**Hand-over: two-jaw parallel pneumatic gripper**

I visited a specialist maker of air-powered handling units. It sells through automation dealers, whose customers put grippers on robot wrists to load machines. The maker wants a round-bodied, two-jaw parallel gripper, about 1,500 a year. It is a middle-priced product: cost matters, but a gripper that wears loose loses the dealer.

**Work**
- Each jaw moves 8 mm.
- At 0.5 MPa each jaw grips with 502 N closing and 537 N opening, measured 30 mm in front of the finger seats.
- Workpieces weigh up to 5 kg; dealers want a grip of ten times the weight.
- It runs 60 cycles a minute and repeats within 0.02 mm either way.
- Air is 0.1 to 0.6 MPa, filtered, without oil. Surroundings are -10 to 60 °C.

**Room**
- Jaws closed, everything but the air fittings fits a 100 mm circle.
- At most 75 mm from wrist plate to finger seats, and at most 1.1 kg.

**What it must fit**
- Wrist plate: four screws on 66 x 38 mm, long side along the jaw line, either M6 from the plate or M5 from the jaw side. A 65 mm spigot, 2 mm high. Two 5 mm pins on the jaw line, 38 mm from centre on one side and 40 mm on the other.
- Existing fingers: 12 h9 seat width, 6 mm cross key, two M5 screws 17 mm apart. Keys are 58 mm apart with the jaws closed.
- Two M5 air fittings with gaskets.
- Dealers' magnetic cylinder switches, two per gripper. Their grooves are 5.2 mm at the mouth, 6.8 mm inside and 7 mm deep. Switches are sold separately.

**Shop**
The maker has CNC lathes, machining centres, grinding, sheet-metal work and a small moulding shop. Its suppliers cover castings, forgings, extrusions, sintered parts, heat treatment, plating, seals and standard hardware.

---

## What the jaws have to bear

At 0.6 MPa the closing grip rises to 502 x 1.2 = 602 N a jaw, and the opening grip to 644 N. The force acts 30 mm in front of the finger seat, so it tips the jaw as well as pushing it. Guide friction from that tipping decides the cylinder size.

A 5 kg part weighs 49 N, so 502 N is 10.2 times its weight.

The second load case is one jaw touching the work first. The whole piston thrust then goes through one side of the drive.

## Getting the force inside 75 mm

| Layout | At the brief's limits | Verdict |
|---|---|---|
| Two pistons lying across the body, one per jaw | With friction of 0.15, a 21 mm guide couple and a lever of at least 49 mm, a jaw needs 502 x (1 + 2 x 0.15 x 49 / 21) = 853 N. That is 1,707 mm² at 0.5 MPa, so a 50 mm bore. Bore, two 5 mm walls and 21 mm of jaw make 81 mm | Too long |
| One piston on the axis, two bell-cranks | Fits, but each lever works through a pin and a narrow line contact | Wears loose sooner |
| One piston on the axis, a wedge cam hooked into both jaws | 66 mm long; the force passes through flat faces | Chosen |

The single cam also keeps the two jaws in step.

## Bore and slope

The cam slopes 36.2° from the axis. A piston stroke of 11.2 mm gives 8.2 mm at the jaw: 0.2 mm of backlash and 8 mm of travel.

With a 63 mm bore and a 15.93 mm rod, closing thrust at 0.5 MPa is 1,459 N. Before friction, each jaw gets 1,459 / 2 x 11.2 / 8.2 = 996 N. Opening gives 1,064 N. The brief therefore needs about half of the ideal force to survive friction.

- A 50 mm bore gives 602 N before friction, or about 300 N after it. Too weak.
- An 80 mm bore has a 40 mm radius, but the M6 mounting threads start 35.1 mm from the axis. It would cut into them.
- A 45° slope gives only 730 N before friction.
- A 30° slope needs 14.2 mm of stroke. In the same jaw depth, only 1.6 mm of hook would stay engaged when closed, against 4.6 mm now.

## Hooks that push and pull

Each side of the cam is a T-section hook, 14.5 mm wide on a 4 mm stem. Its outer ramp pushes the jaw open; the undersides of its wings pull the jaw shut. A grip loads one flank only, so the backlash stays out of the repeatability.

Closed, the wings bear on 5.2 mm along the slope x 8.5 mm of lip = 44 mm². Fully open, the lips end at the top of the jaw's foot, which leaves 4.7 x 8.5 = 40 mm². At 0.6 MPa, without friction and with both jaws sharing the thrust, the force square to the face is 1,482 N, so the pressure reaches 37 MPa. This calls for hardened steel on both sides. The roots have a 1 mm radius. Peak stress there is estimated at 370 MPa in the jaw's lips and 270 MPa in the cam's wings, still to be tested.

## Keeping jaws and cam straight

The grip point is 48.7 mm from the middle of the closed hook, so 644 N tips the jaw with 31 N m. Each jaw has a foot 24 mm wide and 10 mm thick in a T-slot. With the jaw fully out, about 29 mm of it is still guided on the floor and 32 mm under the slot's lips. Ground steel runs on the hard-anodised body with 0.04 mm of play, and a 0.7 mm relief under the jaws holds grease. Separate guide rails would add pieces and width.

If one jaw lands first, up to 1,870 x 11.2 / 8.2 = 2.55 kN pushes the cam sideways, and the load on that jaw's hook and guide doubles. In closing, the estimated peaks at the roots then become 740 MPa in the lips and 540 MPa in the wings, so the hardness of both pieces must be set for that. Two lugs on its head run in slots across the chamber and share this with the rod hole. Their roughly 160 mm² would see 16 MPa if they took it alone. Uneven contact may raise that to an estimated 26 MPa.

## Air, stops and seals

Air behind the piston opens the jaws; air on the rod side closes them. The piston stops on a raised pad at the rear and on the body's central boss in front. Both stops leave a ring of air, so the ports stay open. The rear 1.5 mm drilling ends 1.15 mm short of the piston seal's track.

The piston seal is squeezed only 0.3 mm, to start at 0.1 MPa. The rear cap is held by a retaining ring: at 0.6 MPa it carries 3,318 mm² x 0.6 = 2.0 kN. Screws round the cap would add pieces and threads.

## Pieces, materials and processes

| Piece | Material | Process | What it asks of the shape |
|---|---|---|---|
| Body | Aluminium 6061-T6 | Extruded, sawn, turned, milled, hard anodised | Constant outside section; 93 m a year justifies a die |
| Jaw, 2 | Steel C45 | Milled, hardened, ground, phosphated | Open grinding faces; recess milled to size |
| Wedge cam | Steel C45 | Turned, milled, hardened, ground, blackened | Wheel run-out under the head; ramps open to the wheel |
| Piston | Aluminium 7075-T6 | Turned, hard anodised | Grooves and pilot in one chucking |
| Rear cap | Aluminium 6061-T6 | Turned, drilled, tapped, hard anodised | Round but for two blind puller threads |
| Face cover | Stainless steel 304, 1 mm | Laser-cut, countersunk, polished | Flat |

The piston is the stronger alloy because of its bolt: 13.5 kN on 53 mm² is 255 MPa, close to the yield of 6061.

## Bought parts, hoses and switches

We buy the M8 x 16 piston bolt, two M3 cover screws, the 65 mm retaining ring, two O-rings, the piston and rod seals, a split rubber-ferrite magnet and the label. Rubber seals are nitrile.

Both M5 ports sit on the side away from the switch grooves, so hoses and switch leads stay apart. The gripper itself has no wiring. We supply the check valves for both ports, once chosen; the user supplies a detented 5/2 valve and exhaust throttles.

## Assembly and service

1. Grease the parts and fold the rod seal into the body.
2. Slide in both jaws, 11 mm out from closed.
3. Fit the small O-ring to the cam and push the cam in from the front. Its wings catch the jaws 15 mm from home and draw them shut.
4. Screw on the cover.
5. Fit the piston with its seal and magnet from the rear. Tighten its bolt to 21.6 N m; the lugs stop the cam turning.
6. Fit the cap with its O-ring, then the retaining ring and the label.

For new piston seals, only the rear needs opening. With the ring out, screws in two opposite M3 threads in the cap's rear face draw it off. Without them a fitter might use air at the rear port, which could shoot the cap at him: even 0.1 MPa pushes with 3,318 x 0.1 = 332 N. The threads sit 18 mm from the axis, clear of the middle, which is only 1.5 mm thick over the bolt's head. They are blind, with 1.5 mm of floor left. Both ports must be vented by hand before the ring comes out, as the check valves keep air in even with the hoses off.

## Check against the brief

| Target | Verdict |
|---|---|
| 502 N closing, 537 N opening | To be tested; estimates are 540 and 546 N, so opening has only 2% in hand |
| 8 mm a jaw | 8.0 mm after backlash at nominal sizes, with nothing in hand; not shown until the tolerances of stroke, slope and backlash are worked out |
| 5 kg at ten times | 10.2 times, if the closing grip is confirmed |
| 0.1 to 0.6 MPa | To be tested, above all the start at 0.1 MPa, where the check valves must open too |
| 60 cycles a minute | To be tested; 11.2 mm at 100 mm/s takes 0.11 s of the 0.5 s available |
| Repeats within 0.02 mm | To be tested |
| Oil-free air, without wearing loose | Not shown; needs an endurance run on the first grease, with the play measured |
| -10 to 60 °C | To be tested with the chosen grease |
| 100 mm circle | Met without the check valves: 89.3 mm over the jaws' corners; the maker must say whether the valves count as air fittings |
| 75 mm long | Met: 66 mm |
| 1.1 kg | Met so far: about 0.95 kg, which leaves 0.15 kg for the check valves |
| Wrist, finger and air interfaces | Met; past its lead-in, the recess guides only 0.8 mm of the spigot. The jaw's 11.96 mm neck is 0.003 mm inside 12 h9, so its tolerance must run upward |
| Switches | Grooves met; sensing to be tested |
| Middle price | Not costed; needs quotes, check valves included |

There is no spring, so the grip is not assured without air. A detented valve holds it at an emergency stop only while the air stays on. A 5 kg part could then fall on someone: the need to hold it without air is missed. To meet it, we must supply pilot-operated check valves with a hand vent for both ports, and the 5/2 valve must be detented: one that springs back when the power fails would pilot them open. They add cost, and the type has still to be chosen; their room beside the wrist plate, 12 mm from the rear port's axis, has to be checked, and how long the seals hold the grip has to be tested.

Still open before release:
- The jaw slots have no wipers, so chips can enter and wear the guides. Wipers must be added, unless the maker can say that chips don't reach the gripper.
- The front bolt pockets leave 2 mm of wall beside the T-slot. The stress in that wall has to be worked out. Then the wall and the hook roots need a pulse test, with one jaw taking the whole thrust.
- Drawing the jaws in with the cam must be proved on the first unit.

## Falling workpieces

The model that follows doesn't have the check valves yet. They hold up release until the grip has been timed with the supply cut.

design.py (build123d, millimetres) builds the pieces and their assembly, and ends with product, the parts list, where each made piece names the folder of its shop programs. Its other words: bodies: what moves as one, the first standing still; joins: how the copies of a body hold; joints: a tree, each at 0 in the pose drawn; flexible: thin and springy; stops: copies that meet at the end of a range; couples: gears, screws, belts and cables; order: each copy with the way it comes from, and how far; show: about six seconds of the product at work; stands: false if it is held, hung or bolted down; mounted: what a wall, door or bench holds; yearly: how many are made in a year; spec: the ratings, loads, sizes and flows of such a product; aside: pushed off its place meanwhile; drives: what moves each axis; tools: tool points with their payload.

FILE: design.py
"""Two-jaw round-body air gripper, 63 mm bore: a piston drives a wedge cam, which slides two jaws in a T-slot.

In each piece Z runs along the bore toward the jaws, X along the jaw line and Y toward the switch grooves.
Sizes that end in _Z are heights above the body's rear face, with the jaws closed.
"""
from math import atan, cos, degrees, pi, radians, sin, sqrt, tan

from build123d import *


# Fits
PLAY = 0.04  # off the ground steel, across each sliding pair of faces
COAT = 0.015  # what 30 um of hard anodising adds to a face
EDGE = 0.3  # broken edges and small lead-ins
LEAD = 0.5  # lead-ins of bores and shafts
SEAL_LEAD_L = 1.2  # 20 degree lead-ins, where a seal enters the body
SEAL_LEAD = SEAL_LEAD_L * tan(radians(20))
DRILL_POINT = 140
PITCH = {3: 0.5, 5: 0.8, 6: 1, 8: 1.25}  # ISO metric coarse

# Wedge
JAW_STROKE = 8
PISTON_STROKE = 11.2  # sweeps 34.9 cm3 opening and 32.7 closing, beside the dead space
BACKLASH = 0.2  # at the jaw: the faces inside a hook are milled to size and stay as hardened
RAMP = degrees(atan((JAW_STROKE + BACKLASH) / PISTON_STROKE))  # from the axis
NOSE_AT = 3.5  # the jaw's sloping nose, square from the middle of the T-slot's floor
LIP_T, WING_T = 5.5, 5  # the jaw's lips, and the cam's wings behind them
HOOK_W, STEM_W = 14.5, 4  # the T-section of a hook
ROOT_R = 1  # at the roots of lips and wings
TIP_CUT, TIP_R = 0.25, 1.5  # blunts the acute ends of lips and wings, and runs out round on the lips
HOOK_GAP = 0.3  # at the jaw's nose, which carries nothing
JAW_ENTRY = 11  # so far out, a jaw's recess stands under the hook that comes in from the front
LIP_AT = NOSE_AT + LIP_T
RAMP_AT = LIP_AT + WING_T
PUSH_AT = RAMP_AT - BACKLASH * cos(radians(RAMP))  # the cam's ramp, while the wings bear on the lips

# Body, outside
BODY_D, BODY_H = 86, 62
BODY_R = BODY_D / 2
RIM_W, RIM_H = 4, 3  # front chamfer
GROOVE_ANGLES = (59, 129)  # switch grooves, from the jaw line
GROOVE_MOUTH, GROOVE_W, GROOVE_DEPTH, GROOVE_LIP, GROOVE_FILLET = 5.2, 6.8, 7, 3.3, 0.35
BOLT_X, BOLT_Y = 66, 38  # mounting pattern
BOLT_HOLE = 5.1  # passes M5 from the front
MOUNT_THREAD, MOUNT_DEPTH = 6, 12  # M6 from the rear
POCKET_W, POCKET_DEPTH = 9.5, 14
BOLTS = [Vector(i * BOLT_X / 2, j * BOLT_Y / 2) for i, j in ((1, 1), (-1, 1), (-1, -1), (1, -1))]
DOWEL_D, DOWEL_DEPTH, DOWEL_X = 5, 5, 38  # hole and slot 5 H9 for ISO 2338 pins
DOWEL_CORE, DOWEL_DRILLED = 4.8, 6  # drilled ahead of the reamer
OPEN_PORT = (-67, 12)  # angle from the jaw line, height
CLOSE_PORT = (-113, 34)
PORT_THREAD, PORT_DEPTH, PORT_DRILLED = 5, 5.5, 7.5  # M5 air port for a gasket fitting
SPOT_D, SPOT_DEPTH = 10, 1
ORIFICE_D = 1.5
ORIFICE_SHIFT = -0.6  # the opening orifice breaks out through the cap's shoulder, short of the seal's track

# Jaws and their T-slot
NECK_W = 12  # 12 h9 locates the finger sideways
FOOT_W, FOOT_T, FOOT_GAP = 24, 10, 0.2
SLOT_Z, TOP_Z = 45, 66
RELIEF_DEPTH = 0.7  # grease channel under the jaws
JAW_GAP = 30
JAW_IN, JAW_OUT, JAW_H = JAW_GAP / 2, BODY_R, TOP_Z - SLOT_Z
KEY_W, KEY_DEPTH, KEY_X = 6, 3, (JAW_IN + JAW_OUT) / 2  # 6 H9 locates the finger lengthways
FINGER_THREAD, FINGER_PITCH = 5, 17
FINGER_DEPTH, FINGER_DRILLED = 10, 12.5
FINGER_SINK = 5.8
FINGER_HOLES = [(KEY_X + i * FINGER_PITCH / 2, 0) for i in (-1, 1)]
JAW_EDGE = 0.5
JAW_TIP = 1  # from the axis to the foot's inner end
TONGUE_TIP = 6.5  # from the axis to the tongue that shuts the cover's notch

# Face cover
SEAT_D, SEAT_EDGE, COVER_T = 54, 0.2, 1
COVER_D, COVER_Z = SEAT_D - 0.3, BODY_H - COVER_T
NOTCH_W, NOTCH_X, NOTCH_R = NECK_W + 0.6, 14, 1
SCREW_SQUARE = 32
SCREWS = [(i * SCREW_SQUARE / 2, -i * SCREW_SQUARE / 2) for i in (1, -1)]
SCREW_THREAD, SCREW_L, SCREW_HEAD, SCREW_RIM = 3, 8, 5.5, 0.4  # ISO 7046: the head is 1.65 high
SCREW_DEPTH, SCREW_DRILLED = 8, 10
COVER_HOLE, COVER_SINK = 4.7, 6.3  # takes an ISO 7046 head flush
SEAT_SINK = 5  # keeps the head 0.35 off the body, so that it clamps the cover
UNDER_COVER_Z = COVER_Z - 0.2  # as far forward as cam and jaw tongues come

# Cylinder
BORE_D = 63
RECESS_D, RECESS_DEPTH = 65, 2.5  # centring recess 65 H9
RING_D, RING_T, RING_GROOVE_W = 68, 2.5, 2.65  # DIN 472 for a 65 bore
CAP_Z, CAP_T = RECESS_DEPTH + RING_T, 6
PISTON_Z = CAP_Z + CAP_T
SHOULDER_Z = PISTON_Z + 0.15  # end play, so that the ring can spring in; air holds the cap back on the ring
BOSS_D, BOSS_Z = 26, 29.5  # guides the rod and stops the piston
CHANNEL_D, FLOOR_Z = 62.6, 35  # ring of air round the boss
TAPER_Z, TAPER = 28.9, 30  # leads the magnet from the bore into that channel
ROD_HOLE = 16
ROD_GROOVE_D, ROD_GROOVE_W, ROD_GROOVE_Z = 20, 2.7, 33.4
CHAMBER_L, CHAMBER_W, CHAMBER_R, CHAMBER_Z = 40, 18, 4.5, 39.1  # room for the cam's head
GUIDE_W, GUIDE_END, GUIDE_R = 7, 21, 3  # two slots across the chamber take the cam's side load and torque

# Rear cap
CAP_D = RECESS_D - 0.14
CAP_RING, CAP_CORD, CAP_GROOVE_D, CAP_GROOVE_W = 61.5, 2, 61.7, 2.7  # O-ring S62, squeezed 18%
CAP_POCKET_D, CAP_POCKET_DEPTH = 15, 6.5  # clears the bolt's head
CAP_BOSS_D, CAP_BOSS_H = 46, 2  # stands inside the retaining ring, with room to squeeze it
PULLER_THREAD, PULLER_X = 3, 18  # two threads to draw the cap out by, clear of its pocket and the piston's pad
PULLER_DEPTH, PULLER_DRILLED, PULLER_SINK = 4.5, 6, 3.6  # blind: 1.5 mm of floor keeps the air in

# Piston, from its rear boss
PISTON_D, PISTON_T = BORE_D - 0.2, 12
PAD_D, PAD_H = 24, 1  # rear stop, which keeps the port open
SEAL_GROOVE_D, SEAL_GROOVE_W, SEAL_AT = 56, 2.8, 2.3
SEAL_SQUEEZE = 0.3  # light, so that the greased piston starts under 0.1 MPa
MAGNET_D, MAGNET_BORE, MAGNET_W, MAGNET_AT = 62, 56, 3.5, 7
CUP_D, CUP_AT = BOSS_D + 2, BOSS_Z - PISTON_STROKE - PISTON_Z  # front stop
PILOT_AT = CUP_AT - 2.8  # the rod's end seats here
HEAD_BORE_D, HEAD_BORE_DEPTH, PISTON_HOLE = 14, 1.9, 8.4
BOLT_FILLET = 0.4  # chamfer that clears the radius under an ISO 4762 M8 head

# Wedge cam, from the underside of its head
HEAD_D, HEAD_H = 2 * GUIDE_END, 10
LUG_W, LUG_R = GUIDE_W - PLAY, 3.5  # two lugs run in the body's guide slots
HOOK_END = JAW_ENTRY + TONGUE_TIP - 0.5  # passes the jaw's tongue on the way in
HEAD_Z = UNDER_COVER_Z - PISTON_STROKE - HEAD_H
HEAD_SHIFT = (SLOT_Z - HEAD_Z) * sin(radians(RAMP))  # from a slope's place on the jaw to its place on the cam
ROD_D, ROD_L = ROD_HOLE - PLAY - 2 * COAT, HEAD_Z - PISTON_Z - PILOT_AT
ROD_RELIEF_D, ROD_RELIEF_R = 14.6, 1  # run-out for the wheel; round, as the hooks bend the head here
GASKET_RING, GASKET_CORD = 12, 1.5  # O-ring S12.5
SPIGOT_D, SPIGOT_L = 12.5, 1.2  # on the rod's end: stretches the O-ring 4% and squeezes it 20%
ROD_THREAD, ROD_THREAD_DEPTH, ROD_DRILLED = 8, 15.5, 19.5
ROD_CLEAR_DEPTH = 1.5  # counterbore: an ISO 4762 thread is full only 3 pitches from the head

# Label
LABEL_W, LABEL_Z, LABEL_ANGLE = 16, 42.5, -62
LABEL_L, LABEL_T = 25, 0.1
LABEL_ARC = degrees(LABEL_L / (BODY_R + LABEL_T / 2))

# Ratings
RATED_MPA, MOST_MPA = 0.5, 0.6
GRIP_CLOSING, GRIP_OPENING, GRIP_POINT = 502, 537, 30  # newtons a jaw at 0.5 MPa, 30 mm in front of the pads
GRIP_MOST = round(GRIP_CLOSING * MOST_MPA / RATED_MPA)
PISTON_AREA = pi / 4 * BORE_D**2

UP = (Align.CENTER, Align.CENTER, Align.MIN)
DOWN = (Align.CENTER, Align.CENTER, Align.MAX)


def half_section(*points):
    """A closed outline of (radius, height) points, to revolve about Z."""
    with BuildSketch(Plane.XZ, mode=Mode.PRIVATE) as section:
        with BuildLine():
            Polyline(*points, close=True)
        make_face()
    return section.sketch


def tap_drill(thread):
    return round(thread - PITCH[thread], 1)


def drill_tip(d):
    return d / 2 / tan(radians(DRILL_POINT / 2))


def blind_hole(d, depth, core, drilled, sink):
    """The room of a countersunk hole that is drilled, then tapped or reamed, from its mouth down."""
    with BuildPart(mode=Mode.PRIVATE) as hole:
        revolve(half_section((0, 0), (sink / 2, 0), (d / 2, (d - sink) / 2), (d / 2, -depth), (core / 2, -depth),
                             (core / 2, -drilled), (0, -drilled - drill_tip(core))), Axis.Z)
    return hole.part


def tapped_hole(thread, depth, drilled, sink):
    return blind_hole(thread, depth, tap_drill(thread), drilled, sink)


def slope(at):
    """The plane of a wedge face, so far from the origin: its x lies across the jaw, its y up the slope."""
    normal = Vector(cos(radians(RAMP)), 0, sin(radians(RAMP)))
    return Plane(normal * at, x_dir=(0, 1, 0), z_dir=normal)


def on_cam(at, z):
    """The point (x, z) of the cam's head that lies on a slope of the closed jaw."""
    return (at + HEAD_SHIFT - z * sin(radians(RAMP))) / cos(radians(RAMP)), z


def hook_outside(stock=0):
    """(x, z) points up a hook's lead-in, its end and the ramp that pushes the jaw open; the first and last are in the clear."""
    ramp = PUSH_AT + stock
    knee = (on_cam(ramp, 0)[0] - HOOK_END) / tan(radians(RAMP))
    return [(HOOK_END - 2 * LEAD, -LEAD), (HOOK_END, LEAD), (HOOK_END, knee), on_cam(ramp, HEAD_H + 1)]


def hook_inside():
    """Likewise up a wing's lead-in, the face that pulls the jaw shut, and its blunted tip."""
    foot = Vector(on_cam(LIP_AT, 0))
    up, out = Vector(0, 1).rotate(Axis.Z, RAMP), Vector(1, 0).rotate(Axis.Z, RAMP)
    start, tip = foot + up * LEAD, Vector(on_cam(LIP_AT, HEAD_H)) - up * TIP_CUT
    lead_in = (foot + Vector(LEAD, 0) - start).normalized()
    return [(v.X, v.Y) for v in (start + lead_in * 3, start, tip, tip + out * 3)]


def port_face(angle, height):
    """The spot face of an air port, looking outward."""
    outward = Vector(1, 0, 0).rotate(Axis.Z, angle)
    return Plane(outward * (BODY_R - SPOT_DEPTH) + Vector(0, 0, height), x_dir=(0, 0, 1), z_dir=outward)


def body_section(radius):
    """The extruded section: a round with two undercut switch grooves."""
    with BuildSketch(mode=Mode.PRIVATE) as section:
        Circle(radius)
        for angle in GROOVE_ANGLES:
            with PolarLocations(BODY_R - GROOVE_DEPTH, 1, angle):
                Rectangle(GROOVE_DEPTH - GROOVE_LIP, GROOVE_W, align=(Align.MIN, Align.CENTER), mode=Mode.SUBTRACT)
                Rectangle(2 * GROOVE_DEPTH, GROOVE_MOUTH, align=(Align.MIN, Align.CENTER), mode=Mode.SUBTRACT)
        fillet([v for v in section.vertices() if Vector(v).length < BODY_R - 1], GROOVE_FILLET)
    return section.sketch


def chamber_section(grow=0):
    """The room for the cam's hooks, crossed by the guide slots for its lugs."""
    with BuildSketch(mode=Mode.PRIVATE) as section:
        RectangleRounded(CHAMBER_L + 2 * grow, CHAMBER_W + 2 * grow, CHAMBER_R + grow)
        SlotCenterToCenter(2 * GUIDE_END, GUIDE_W + 2 * (COAT + grow), rotation=90)
        fillet(section.vertices().sort_by_distance((0, 0, 0))[:4], GUIDE_R - grow)
    return section.sketch


def make_body():
    with BuildPart() as body:
        extrude(body_section(BODY_R), BODY_H)
        # Front and rear rims
        revolve(half_section((BODY_R - RIM_W, BODY_H), (BODY_R + RIM_W, BODY_H - 2 * RIM_H), (BODY_R + RIM_W, BODY_H)),
                Axis.Z, mode=Mode.SUBTRACT)
        revolve(half_section((BODY_R - LEAD, 0), (BODY_R + LEAD, 0), (BODY_R + LEAD, 2 * LEAD)), Axis.Z, mode=Mode.SUBTRACT)
        # Recess, ring groove, cap seat, bore, air channel, boss and rod hole with its seal groove
        recess, bore, rod = RECESS_D / 2, BORE_D / 2, ROD_HOLE / 2
        ring_end, seal_end = RECESS_DEPTH + RING_GROOVE_W, ROD_GROOVE_Z + ROD_GROOVE_W
        taper_end = TAPER_Z + (bore - CHANNEL_D / 2) / tan(radians(TAPER))
        revolve(half_section(
            (0, 0), (recess + SEAL_LEAD, 0), (recess, SEAL_LEAD_L), (recess, RECESS_DEPTH), (RING_D / 2, RECESS_DEPTH),
            (RING_D / 2, ring_end), (recess + SEAL_LEAD, ring_end), (recess, ring_end + SEAL_LEAD_L), (recess, SHOULDER_Z),
            (bore + SEAL_LEAD, SHOULDER_Z), (bore, SHOULDER_Z + SEAL_LEAD_L), (bore, TAPER_Z), (CHANNEL_D / 2, taper_end),
            (CHANNEL_D / 2, FLOOR_Z), (BOSS_D / 2, FLOOR_Z), (BOSS_D / 2, BOSS_Z), (rod + EDGE, BOSS_Z),
            (rod, BOSS_Z + EDGE), (rod, ROD_GROOVE_Z), (ROD_GROOVE_D / 2, ROD_GROOVE_Z), (ROD_GROOVE_D / 2, seal_end),
            (rod, seal_end), (rod, CHAMBER_Z - EDGE), (rod + EDGE, CHAMBER_Z), (0, CHAMBER_Z)), Axis.Z, mode=Mode.SUBTRACT)
        # Cam chamber and guide slots, with a lead-in
        extrude(Pos(0, 0, CHAMBER_Z) * chamber_section(), BODY_H, mode=Mode.SUBTRACT)
        extrude(Pos(0, 0, COVER_Z) * chamber_section(EDGE), -EDGE, taper=45, mode=Mode.SUBTRACT)
        # T-slot and its relief; the lips are chamfered to clear the root of the jaw's neck
        with BuildSketch(Plane.YZ) as slot:
            with Locations((0, SLOT_Z + FOOT_T / 2)):
                Rectangle(FOOT_W + 2 * FOOT_GAP, FOOT_T + 2 * COAT)
            with Locations((0, SLOT_Z - RELIEF_DEPTH)):
                Rectangle(NECK_W + 2 * COAT, BODY_H, align=(Align.CENTER, Align.MIN))
            chamfer(slot.vertices().group_by(Axis.Y)[-2].sort_by(Axis.X)[1:3], EDGE)
        extrude(amount=BODY_D, both=True, mode=Mode.SUBTRACT)
        # Cover seat and its threads
        with Locations((0, 0, BODY_H)):
            Cone(SEAT_D / 2, SEAT_D / 2 + SEAT_EDGE, SEAT_EDGE, align=DOWN, mode=Mode.SUBTRACT)
        with Locations((0, 0, COVER_Z)):
            Cylinder(SEAT_D / 2, COVER_T, align=UP, mode=Mode.SUBTRACT)
            with Locations(*SCREWS):
                add(tapped_hole(SCREW_THREAD, SCREW_DEPTH, SCREW_DRILLED, SEAT_SINK), mode=Mode.SUBTRACT)
        # Bolt pockets, open through the wall
        with BuildSketch(Plane.XY.offset(BODY_H)):
            for bolt in BOLTS:
                SlotCenterPoint(bolt * 1.2, bolt, POCKET_W)
        extrude(amount=-POCKET_DEPTH, mode=Mode.SUBTRACT)
        with Locations(Plane.XY.offset(BODY_H - POCKET_DEPTH)):
            with Locations(*BOLTS):
                Cylinder(BOLT_HOLE / 2, BODY_H, align=DOWN, mode=Mode.SUBTRACT)
                Cone(BOLT_HOLE / 2, BOLT_HOLE / 2 + EDGE, EDGE, align=DOWN, mode=Mode.SUBTRACT)
        # Rear threads, dowel hole and locating slot
        with Locations(*BOLTS):
            Cylinder(MOUNT_THREAD / 2, MOUNT_DEPTH, align=UP, mode=Mode.SUBTRACT)
            Cone(MOUNT_THREAD / 2 + EDGE, MOUNT_THREAD / 2, EDGE, align=UP, mode=Mode.SUBTRACT)
        with Locations(Plane((DOWEL_X, 0, 0), z_dir=(0, 0, -1))):
            add(blind_hole(DOWEL_D, DOWEL_DEPTH, DOWEL_CORE, DOWEL_DRILLED, DOWEL_D + 2 * EDGE), mode=Mode.SUBTRACT)
        with BuildSketch():
            SlotCenterPoint((-BODY_R, 0), (-DOWEL_X, 0), DOWEL_D)
        extrude(amount=DOWEL_DEPTH, mode=Mode.SUBTRACT)
        # Air ports, with flat floors for the orifices to start on
        with Locations(port_face(*OPEN_PORT), port_face(*CLOSE_PORT)):
            Cylinder(SPOT_D / 2, 2 * SPOT_DEPTH, align=UP, mode=Mode.SUBTRACT)
            Cylinder(tap_drill(PORT_THREAD) / 2, PORT_DRILLED, align=DOWN, mode=Mode.SUBTRACT)
            Cylinder(PORT_THREAD / 2, PORT_DEPTH, align=DOWN, mode=Mode.SUBTRACT)
            Cone(PORT_THREAD / 2, (PORT_THREAD + EDGE) / 2, EDGE / 2, align=DOWN, mode=Mode.SUBTRACT)
        with Locations(port_face(*OPEN_PORT).location * Pos(ORIFICE_SHIFT, 0), port_face(*CLOSE_PORT)):
            Cylinder(ORIFICE_D / 2, BODY_R - BORE_D / 2, align=DOWN, mode=Mode.SUBTRACT)
    return body.part


def make_jaw():
    """Its origin is the middle of the T-slot's floor, with the jaw closed."""
    neck = NECK_W - PLAY
    from_end = (Align.MAX, Align.CENTER, Align.MIN)
    with BuildPart() as jaw:
        # Foot and neck
        with Locations((JAW_OUT, 0, PLAY / 2)):
            Box(JAW_OUT - JAW_TIP, FOOT_W, FOOT_T - PLAY, align=from_end)
            chamfer(jaw.edges().filter_by(Axis.X), JAW_EDGE)
            Box(JAW_OUT - JAW_IN, neck, JAW_H - PLAY / 2, align=from_end)
        # Keyway between the two pads
        with Locations((KEY_X, 0, JAW_H)):
            Box(KEY_W, FOOT_W, KEY_DEPTH, align=DOWN, mode=Mode.SUBTRACT)
        chamfer(jaw.edges().group_by(Axis.Z)[-1], JAW_EDGE)
        # Finger threads
        with Locations(Plane.XY.offset(JAW_H)):
            with Locations(*FINGER_HOLES):
                add(tapped_hole(FINGER_THREAD, FINGER_DEPTH, FINGER_DRILLED, FINGER_SINK), mode=Mode.SUBTRACT)
        # Tongue under the cover, and the lead-ins for the T-slot
        with BuildSketch(Plane.XY.offset(UNDER_COVER_Z - SLOT_Z)) as tongue:
            with Locations((JAW_IN, 0)):
                Rectangle(JAW_IN - TONGUE_TIP, neck, align=from_end[:2])
            chamfer(tongue.vertices().group_by(Axis.X)[0], JAW_EDGE)
        extrude(amount=-FOOT_T)
        with Locations(Pos(JAW_TIP, 0, FOOT_T - PLAY / 2) * Rot(0, 45, 0)):
            Box(JAW_EDGE * sqrt(2), 2 * FOOT_W, JAW_EDGE * sqrt(2), mode=Mode.SUBTRACT)
        # Sloping nose and the oblique T-recess for the cam's hook
        split(bisect_by=slope(NOSE_AT), keep=Keep.TOP)
        with BuildSketch(slope(RAMP_AT).location * Rot(90, 0, 0)):
            RectangleRounded(HOOK_W + 2 * ROOT_R, WING_T, ROOT_R, align=(Align.CENTER, Align.MAX))
            Rectangle(STEM_W + 2 * ROOT_R, RAMP_AT, align=(Align.CENTER, Align.MAX))
        extrude(amount=BODY_R, both=True, mode=Mode.SUBTRACT)
        # Blunt ends of the lips
        with BuildSketch(slope(LIP_AT + ROOT_R)):
            with Locations((0, TIP_CUT - LIP_AT * tan(radians(RAMP)))):
                SlotOverall(HOOK_W + ROOT_R, 2 * TIP_R, align=(Align.CENTER, Align.MAX))
        extrude(amount=-LIP_T, mode=Mode.SUBTRACT)
    return jaw.part


def lip_groove():
    """The room in the cam for one lip of a jaw, open to the side."""
    with BuildPart(mode=Mode.PRIVATE) as groove:
        with BuildSketch(Plane.XZ.offset(STEM_W / 2)):
            Polygon(*hook_inside(), *(on_cam(NOSE_AT - HOOK_GAP, z) for z in (2 * HEAD_H, -HEAD_H)), align=None)
        extrude(amount=HEAD_D)
        fillet(groove.edges().group_by(Axis.Y)[-1], ROOT_R)
    return groove.part


def make_wedge_cam():
    """A rod whose head has two sloping T-hooks and, across them, two guide lugs"""
    rod, spigot, step = ROD_D / 2, SPIGOT_D / 2, SPIGOT_L - ROD_L
    relief = ROD_RELIEF_D / 2 + ROD_RELIEF_R
    groove = lip_groove()
    with BuildPart() as cam:
        with BuildSketch(Plane.XZ):
            Polygon((0, -ROD_L), (spigot - EDGE, -ROD_L), (spigot, EDGE - ROD_L), (spigot, step), (rod - EDGE, step),
                    (rod, step + LEAD), (rod, -ROD_RELIEF_R), (relief, 0), (HEAD_D / 2 - LEAD, 0), (HEAD_D / 2, LEAD),
                    (HEAD_D / 2, HEAD_H), (0, HEAD_H), align=None)
            with Locations((relief, -ROD_RELIEF_R)):
                Circle(ROD_RELIEF_R, mode=Mode.SUBTRACT)
        revolve(axis=Axis.Z)
        # The four corners between hooks and lugs
        with BuildSketch():
            with GridLocations(LUG_W + HEAD_D, HOOK_W + HEAD_D, 2, 2):
                RectangleRounded(HEAD_D, HEAD_D, LUG_R)
        extrude(amount=HEAD_H, mode=Mode.SUBTRACT)
        # The ramps push the jaws open
        with BuildSketch(Plane.XZ):
            Polygon(*reversed(hook_outside()), (HEAD_D, -LEAD), (HEAD_D, HEAD_H + 1), align=None)
            mirror(about=Plane.YZ)
        extrude(amount=HOOK_W, both=True, mode=Mode.SUBTRACT)
        # The jaws' lips run in four grooves, and the wings over them pull the jaws shut
        with PolarLocations(0, 2):
            add([groove, groove.mirror(Plane.XZ)], mode=Mode.SUBTRACT)
        with Locations(Plane((0, 0, -ROD_L), z_dir=(0, 0, -1))):
            add(tapped_hole(ROD_THREAD, ROD_THREAD_DEPTH, ROD_DRILLED, PISTON_HOLE), mode=Mode.SUBTRACT)
            Cylinder(PISTON_HOLE / 2, ROD_CLEAR_DEPTH, align=DOWN, mode=Mode.SUBTRACT)
            with Locations((0, 0, -ROD_CLEAR_DEPTH)):
                Cone(0, PISTON_HOLE / 2, drill_tip(PISTON_HOLE), align=DOWN, mode=Mode.SUBTRACT)
    return cam.part


def make_piston():
    """A disc grooved for seal and magnet, with a pilot for the rod"""
    rim, front, pilot = PISTON_D / 2, MAGNET_D / 2, ROD_HOLE / 2
    seal_end, magnet_end = SEAL_AT + SEAL_GROOVE_W, MAGNET_AT + MAGNET_W
    with BuildPart() as piston:
        revolve(half_section(
            (HEAD_BORE_D / 2 + EDGE, 0), (PAD_D / 2, 0), (PAD_D / 2 + PAD_H, PAD_H), (rim - LEAD, PAD_H), (rim, PAD_H + LEAD),
            (rim, SEAL_AT), (SEAL_GROOVE_D / 2, SEAL_AT), (SEAL_GROOVE_D / 2, seal_end), (rim, seal_end),
            (rim, MAGNET_AT - LEAD), (front, MAGNET_AT), (MAGNET_BORE / 2, MAGNET_AT), (MAGNET_BORE / 2, magnet_end),
            (front, magnet_end), (front, PISTON_T - LEAD), (front - LEAD, PISTON_T), (CUP_D / 2 + EDGE, PISTON_T),
            (CUP_D / 2, PISTON_T - EDGE), (CUP_D / 2, CUP_AT), (pilot + EDGE, CUP_AT), (pilot, CUP_AT - EDGE),
            (pilot, PILOT_AT), (PISTON_HOLE / 2, PILOT_AT), (PISTON_HOLE / 2, HEAD_BORE_DEPTH + BOLT_FILLET),
            (PISTON_HOLE / 2 + BOLT_FILLET, HEAD_BORE_DEPTH), (HEAD_BORE_D / 2, HEAD_BORE_DEPTH),
            (HEAD_BORE_D / 2, EDGE)), Axis.Z)
    return piston.part


def make_rear_cap():
    """Plugs the bore between its shoulder and the retaining ring"""
    with BuildPart() as cap:
        Cylinder(CAP_D / 2, CAP_T, align=UP)
        chamfer(cap.edges().group_by(Axis.Z)[0], EDGE)
        Cylinder(CAP_BOSS_D / 2, CAP_BOSS_H, align=DOWN)
        with Locations((0, 0, CAP_T)):
            Hole(CAP_POCKET_D / 2, CAP_POCKET_DEPTH)
        levels = cap.edges().filter_by(GeomType.CIRCLE).group_by(Axis.Z)
        chamfer(levels[0] + levels[-1], EDGE)
        with BuildSketch(Plane.XY.offset(CAP_T / 2)):
            Circle(CAP_D)
            Circle(CAP_GROOVE_D / 2, mode=Mode.SUBTRACT)
        extrude(amount=CAP_GROOVE_W / 2, both=True, mode=Mode.SUBTRACT)
        # Puller threads in the rear face
        with Locations(Plane((0, 0, -CAP_BOSS_H), z_dir=(0, 0, -1))):
            with Locations((PULLER_X, 0), (-PULLER_X, 0)):
                add(tapped_hole(PULLER_THREAD, PULLER_DEPTH, PULLER_DRILLED, PULLER_SINK), mode=Mode.SUBTRACT)
    return cap.part


def make_face_cover():
    with BuildPart() as cover:
        with BuildSketch():
            Circle(COVER_D / 2)
            with PolarLocations(NOTCH_X, 2):
                RectangleRounded(COVER_D, NOTCH_W, NOTCH_R, align=(Align.MIN, Align.CENTER), mode=Mode.SUBTRACT)
        extrude(amount=COVER_T)
        with Locations(Plane.XY.offset(COVER_T)):
            with Locations(*SCREWS):
                CounterSinkHole(COVER_HOLE / 2, COVER_SINK / 2, counter_sink_angle=90)
    return cover.part


def make_label():
    """A blank film, curved as it lies on the wall."""
    with BuildPart() as label:
        revolve(half_section((BODY_R, 0), (BODY_R + LABEL_T, 0), (BODY_R + LABEL_T, LABEL_W), (BODY_R, LABEL_W)),
                Axis.Z, LABEL_ARC)
    return label.part


def make_cover_screw():
    """ISO 7046 M3 x 8 with a cross recess; its origin is the top of the head."""
    head, shank = SCREW_HEAD / 2, SCREW_THREAD / 2
    cross_w, cross_t, cross_depth = 3.2, 0.7, 1.8
    with BuildPart() as screw:
        revolve(half_section((0, 0), (head, 0), (head, -SCREW_RIM), (shank, shank - head - SCREW_RIM),
                             (shank, EDGE - SCREW_L), (shank - EDGE, -SCREW_L), (0, -SCREW_L)), Axis.Z)
        with BuildSketch(Plane.XZ, Plane.YZ):
            Polygon((-cross_w / 2, 0), (-cross_t, -cross_depth), (cross_t, -cross_depth), (cross_w / 2, 0), align=None)
        extrude(amount=cross_t / 2, both=True, mode=Mode.SUBTRACT)
        Cone(cross_t / 4, cross_w / 3, cross_depth, align=DOWN, mode=Mode.SUBTRACT)
    return screw.part


def make_piston_bolt():
    """ISO 4762 M8 x 16"""
    length, head_d, head_h, key, key_depth = 16, 13, 8, 6, 4.4
    with BuildPart() as bolt:
        Cylinder(head_d / 2, head_h, align=UP)
        Cylinder(ROD_THREAD / 2, length, align=DOWN)
        levels = bolt.edges().filter_by(GeomType.CIRCLE).group_by(Axis.Z)
        chamfer(levels[0] + levels[-1], 2 * EDGE)
        with BuildSketch(Plane.XY.offset(head_h)):
            RegularPolygon(key / 2, 6, major_radius=False)
        extrude(amount=-key_depth, mode=Mode.SUBTRACT)
    return bolt.part


def make_retaining_ring():
    """DIN 472 65 x 2.5 as it sits in its groove"""
    back, offset, lug_d, lug_r, lug_angle, eye_d = 5.8, 1.2, 7, 29.9, 20, 3
    with BuildPart() as ring:
        with BuildSketch():
            Circle(RING_D / 2)
            with Locations((offset, 0)):
                Circle(RING_D / 2 - back + offset, mode=Mode.SUBTRACT)
            gap = RING_D * tan(radians(lug_angle))
            Polygon((0, 0), (RING_D, -gap), (RING_D, gap), align=None, mode=Mode.SUBTRACT)
            with PolarLocations(lug_r, 2, -lug_angle, 2 * lug_angle, endpoint=True):
                Circle(lug_d / 2)
                Circle(eye_d / 2, mode=Mode.SUBTRACT)
        extrude(amount=RING_T)
    return ring.part


def make_magnet():
    """A split ring of rubber-bonded ferrite"""
    split_w, width = 1, MAGNET_W - 0.1
    with BuildPart() as magnet:
        with BuildSketch():
            Circle(MAGNET_D / 2)
            Circle(MAGNET_BORE / 2, mode=Mode.SUBTRACT)
            Rectangle(split_w, MAGNET_D, align=(Align.CENTER, Align.MAX), mode=Mode.SUBTRACT)
        extrude(amount=width / 2, both=True)
    return magnet.part


def make_piston_seal():
    """A waisted two-way seal at its free size"""
    height, width = (BORE_D - SEAL_GROOVE_D) / 2 + SEAL_SQUEEZE, 2.4
    with BuildPart() as seal:
        with BuildSketch(Plane.XZ):
            with Locations((SEAL_GROOVE_D / 2 + height / 2, 0)):
                with GridLocations(height - width, 0, 2, 1):
                    Circle(width / 2)
        revolve(axis=Axis.Z)
    return seal.part


def make_rod_seal():
    """A U-cup at its free size, heel at z = 0 and lips toward the cylinder"""
    inner, outer = ROD_HOLE / 2, ROD_GROOVE_D / 2
    width, heel, flare, lip = 2.4, 1.2, 0.25, 0.6
    middle = (inner + outer) / 2
    with BuildPart() as seal:
        revolve(half_section(
            (inner, 0), (inner - flare, EDGE - width), (inner, -width), (inner + lip, -width), (middle - flare, -heel),
            (middle + flare, -heel), (outer - lip, -width), (outer, -width), (outer + flare, EDGE - width), (outer, 0)), Axis.Z)
    return seal.part


def o_ring(bore, cord):
    with BuildPart() as ring:
        Torus((bore + cord) / 2, cord / 2)
    return ring.part


def make_cap_gasket():
    return o_ring(CAP_RING, CAP_CORD)


def make_rod_gasket():
    return o_ring(GASKET_RING, GASKET_CORD)


LYING = Plane((0, 0, BODY_R + LABEL_T), x_dir=(0, -1, 0), z_dir=(-1, 0, 0))
FRONT, REAR, NEAR, FAR = [-1, 0, 0], [1, 0, 0], [0, -1, 0], [0, 1, 0]


def place(z, x=0, y=0):
    return LYING.location * Pos(x, y, z)


def point(x, y, z):
    return [round(v, 3) for v in place(z, x, y).position]


if __name__ == "__main__":
    jaw, cover_screw = make_jaw(), make_cover_screw()
    screw_z = BODY_H - (COVER_SINK - SCREW_HEAD) / 2 + SCREW_RIM
    assembly = Compound(children=[
        place(0) * make_body(),  # Body-1
        place(SLOT_Z) * jaw,  # Jaw-1
        place(SLOT_Z) * Rot(0, 0, 180) * jaw,  # Jaw-2
        place(HEAD_Z) * make_wedge_cam(),  # Wedge cam-1
        place(PISTON_Z) * make_piston(),  # Piston-1
        place(PISTON_Z + HEAD_BORE_DEPTH) * Rot(180, 0, 0) * make_piston_bolt(),  # Piston bolt-1
        place(PISTON_Z + MAGNET_AT + MAGNET_W / 2) * make_magnet(),  # Magnet-1
        place(PISTON_Z + SEAL_AT + SEAL_GROOVE_W / 2) * make_piston_seal(),  # Piston seal-1
        place(PISTON_Z + PILOT_AT + SPIGOT_L / 2) * make_rod_gasket(),  # Rod gasket-1
        place(ROD_GROOVE_Z + ROD_GROOVE_W) * make_rod_seal(),  # Rod seal-1
        place(CAP_Z) * make_rear_cap(),  # Rear cap-1
        place(CAP_Z + CAP_T / 2) * make_cap_gasket(),  # Cap gasket-1
        place(RECESS_DEPTH) * Rot(0, 0, 90) * make_retaining_ring(),  # Retaining ring-1
        place(COVER_Z) * make_face_cover(),  # Face cover-1
        *[place(screw_z, x, y) * cover_screw for x, y in SCREWS],  # Cover screw
        place(LABEL_Z) * Rot(0, 0, LABEL_ANGLE - LABEL_ARC) * make_label(),  # Label-1
    ])

product = {
    "name": "Two-jaw parallel pneumatic gripper, 63 mm bore",
    "yearly": 1500,
    "pieces": {
        "Body": {"folder": "body", "material": "aluminium 6061-T6", "finish": "#d9d8d7 anodised aluminium"},
        "Jaw": {"folder": "jaw", "material": "steel C45", "finish": "#7b7979 phosphated steel"},
        "Wedge cam": {"folder": "wedge_cam", "material": "steel C45", "finish": "blackened steel"},
        # The bolt's 13.5 kN presses 255 MPa on the piston, half the yield of 7075
        "Piston": {"folder": "piston", "material": "aluminium 7075-T6", "finish": "anodised aluminium"},
        "Rear cap": {"folder": "rear_cap", "material": "aluminium 6061-T6", "finish": "anodised aluminium"},
        "Face cover": {"folder": "face_cover", "material": "stainless steel 304", "finish": "polished stainless steel"},
        "Cover screw": {"bought": "ISO 7046 M3x8 countersunk screw, cross recess", "material": "steel", "finish": "zinc steel",
                        "grams": 0.5, "threads": [{"male": True, "d": SCREW_THREAD, "pitch": PITCH[SCREW_THREAD],
                                                   "from": [0, 0, (SCREW_THREAD - SCREW_HEAD) / 2 - SCREW_RIM], "to": [0, 0, -SCREW_L]}]},
        "Piston bolt": {"bought": "ISO4762 M8x16", "material": "stainless steel 304", "finish": "stainless steel"},
        "Retaining ring": {"bought": "DIN 472 internal circlip 65 x 2.5", "material": "spring steel", "finish": "nickel",
                           "grams": 18, "flexible": True},
        # Magnet, piston seal and rod seal come from seal makers, moulded to the sizes of these grooves
        # The magnet's rubber is filled with ferrite
        "Magnet": {"bought": "rubber-bonded ferrite piston magnet 62 x 56 x 3.4, split", "material": "rubber",
                   "finish": "#3c3835 rubber", "grams": 7},
        "Piston seal": {"bought": "two-way pneumatic piston seal NBR 63 x 56 x 2.4", "material": "rubber NBR",
                        "finish": "black rubber", "grams": 2},
        "Rod seal": {"bought": "pneumatic rod U-cup seal NBR 16 x 20 x 2.4", "material": "rubber NBR",
                     "finish": "black rubber", "grams": 0.3},
        "Cap gasket": {"bought": f"ORING {CAP_RING}x{CAP_CORD}", "material": "rubber NBR"},
        "Rod gasket": {"bought": f"ORING {GASKET_RING}x{GASKET_CORD}", "material": "rubber NBR"},
        "Label": {"bought": f"self-adhesive polyester label {LABEL_L} x {LABEL_W}", "material": "PET",
                  "finish": "#eee9e8 plastic", "grams": 0.06},
    },
    "bodies": {
        "housing": ["Body-1"],
        "piston": ["Piston-1", "Wedge cam-1", "Piston bolt-1", "Magnet-1", "Piston seal-1", "Rod gasket-1"],
        "near jaw": ["Jaw-1"],
        "far jaw": ["Jaw-2"],
    },
    "joins": [["Retaining ring-1", "Body-1", "snap"], ["Label-1", "Body-1", "glue"]],
    "joints": [
        {"name": "piston", "type": "slide", "on": "housing", "moves": "piston", "at": point(0, 0, BOSS_Z),
         "axis": FRONT, "range": [0, PISTON_STROKE]},
        {"name": "near jaw", "type": "slide", "on": "housing", "moves": "near jaw", "at": point(KEY_X, 0, SLOT_Z + FOOT_T / 2),
         "axis": NEAR, "range": [0, JAW_STROKE]},
        {"name": "far jaw", "type": "slide", "on": "housing", "moves": "far jaw", "at": point(-KEY_X, 0, SLOT_Z + FOOT_T / 2),
         "axis": FAR, "range": [0, JAW_STROKE]},
    ],
    # The jaws have no stops of their own: they stay hooked to the cam, and stop with the piston
    "stops": [
        {"joint": "piston", "at": 0, "between": ["Piston-1", "Rear cap-1"]},
        {"joint": "piston", "at": PISTON_STROKE, "between": ["Piston-1", "Body-1"]},
    ],
    # Each hook of the cam slides in its jaw's oblique recess, and drives it both ways; the ratio has the backlash taken off
    "couples": [
        {"follows": "near jaw", "drive": "piston", "ratio": JAW_STROKE / PISTON_STROKE, "between": ["Jaw-1", "Wedge cam-1"]},
        {"follows": "far jaw", "drive": "piston", "ratio": JAW_STROKE / PISTON_STROKE, "between": ["Jaw-2", "Wedge cam-1"]},
    ],
    # Supply: air at 0.1 to 0.6 MPa from the user's 5/2 valve; the rear port opens the jaws, the forward one closes them.
    # The gripper has no electrics: fittings, hoses and the switches that sense its magnet are added where it is installed.
    # Rated and peak are the push at 0.5 and 0.6 MPa; the rod makes the pull 6% less
    "drives": [{"joint": "piston", "by": ["Body-1", "Piston-1"], "rated": round(RATED_MPA * PISTON_AREA),
                "peak": round(MOST_MPA * PISTON_AREA), "speed": 100, "brake": False}],
    # The work weighs a tenth of the grip at most, and hangs between the user's fingers on both jaws
    "tools": [{"on": "Jaw-1", "at": point(JAW_IN, 0, TOP_Z + GRIP_POINT), "payload_kg": 5}],
    # Bore, rod, seals, gaskets, guides and hooks are coated with lithium soap grease, NLGI 2, before they go together
    "order": [
        {"put": ["Body-1"]},
        {"put": ["Rod seal-1"], "from": REAR, "travel": 45},  # folded into its groove
        {"put": ["Jaw-1"], "from": NEAR, "travel": 50},
        {"put": ["Jaw-2"], "from": FAR, "travel": 50},
        {"group": "cam", "steps": [
            {"put": ["Wedge cam-1"]},
            {"put": ["Rod gasket-1"], "from": REAR, "travel": 10}]},  # stretched onto the spigot, up to the shoulder
        # Each jaw is set with just its outer pad beyond the wall, within 0.5 mm. The cam goes straight in, guided by rod
        # and lugs; its wings land behind the lips 15 mm from home, and the same push draws both jaws shut
        {"put": ["@cam"], "from": FRONT, "travel": 55, "aside": {"Jaw-1": [0, -JAW_ENTRY, 0], "Jaw-2": [0, JAW_ENTRY, 0]}},
        {"put": ["Face cover-1"], "from": FRONT, "travel": 15},
        {"put": ["Cover screw-1", "Cover screw-2"], "from": FRONT, "travel": 20},  # 0.6 N m, thread locker
        {"group": "piston", "steps": [
            {"put": ["Piston-1"]},
            {"put": ["Magnet-1"], "from": FRONT, "travel": 15},  # spread at its split
            {"put": ["Piston seal-1"], "from": REAR, "travel": 15}]},  # stretched over the rim
        {"put": ["@piston"], "from": REAR, "travel": 35},
        {"put": ["Piston bolt-1"], "from": REAR, "travel": 40},  # 21.6 N m, thread locker
        {"group": "cap", "steps": [{"put": ["Rear cap-1"]}, {"put": ["Cap gasket-1"], "from": FRONT, "travel": 10}]},
        {"put": ["@cap"], "from": REAR, "travel": 20},
        {"put": ["Retaining ring-1"], "from": REAR, "travel": 15},  # squeezed with pliers, the cap pushed to its shoulder
        {"put": ["Label-1"], "from": [0, 0, -1], "travel": 10},
    ],
    "show": [
        {"move": {"piston": PISTON_STROKE}, "seconds": 1.8}, {"move": {"piston": 0}, "seconds": 1.8},
        {"move": {"piston": PISTON_STROKE}, "seconds": 0.5}, {"move": {"piston": 0}, "seconds": 0.5},
        {"move": {"piston": PISTON_STROKE}, "seconds": 0.5}, {"move": {"piston": 0}, "seconds": 0.5},
    ],
    "stands": False,
    "mounted": ["Body-1"],
    "spec": {
        "size": [TOP_Z, BODY_D, BODY_D],
        "grams": 952,
        "mates": [["Body-1", f"M{PORT_THREAD}"], ["Body-1", f"M{MOUNT_THREAD}"],
                  ["Jaw-1", f"M{FINGER_THREAD}"], ["Jaw-2", f"M{FINGER_THREAD}"],
                  ["Rear cap-1", f"M{PULLER_THREAD}"]],
        # Each jaw takes half of the piston's thrust
        "work": [{"drive": "piston", "by": "fluid", "out": out, "travel": JAW_STROKE, "newtons": GRIP_OPENING,
                  "rated": round(RATED_MPA * PISTON_AREA / 2)} for out in ("near jaw", "far jaw")],
        # Gripping at the highest pressure
        "loads": [
            {"on": "Jaw-1", "newtons": GRIP_MOST, "way": NEAR, "at": point(JAW_IN, 0, TOP_Z + GRIP_POINT)},
            {"on": "Jaw-2", "newtons": GRIP_MOST, "way": FAR, "at": point(-JAW_IN, 0, TOP_Z + GRIP_POINT)},
            {"in": "Body-1", "bar": 10 * MOST_MPA},
        ],
        # From each port to its side of the piston
        "flows": [{"of": "air", "bar": 10 * MOST_MPA, "in": point(*port_face(*port).offset(-1).origin),
                   "out": point(0, -BORE_D / 2 + 5, z)}
                  for port, z in ((OPEN_PORT, PISTON_Z + PAD_H / 2), (CLOSE_PORT, BOSS_Z))],
    },
}
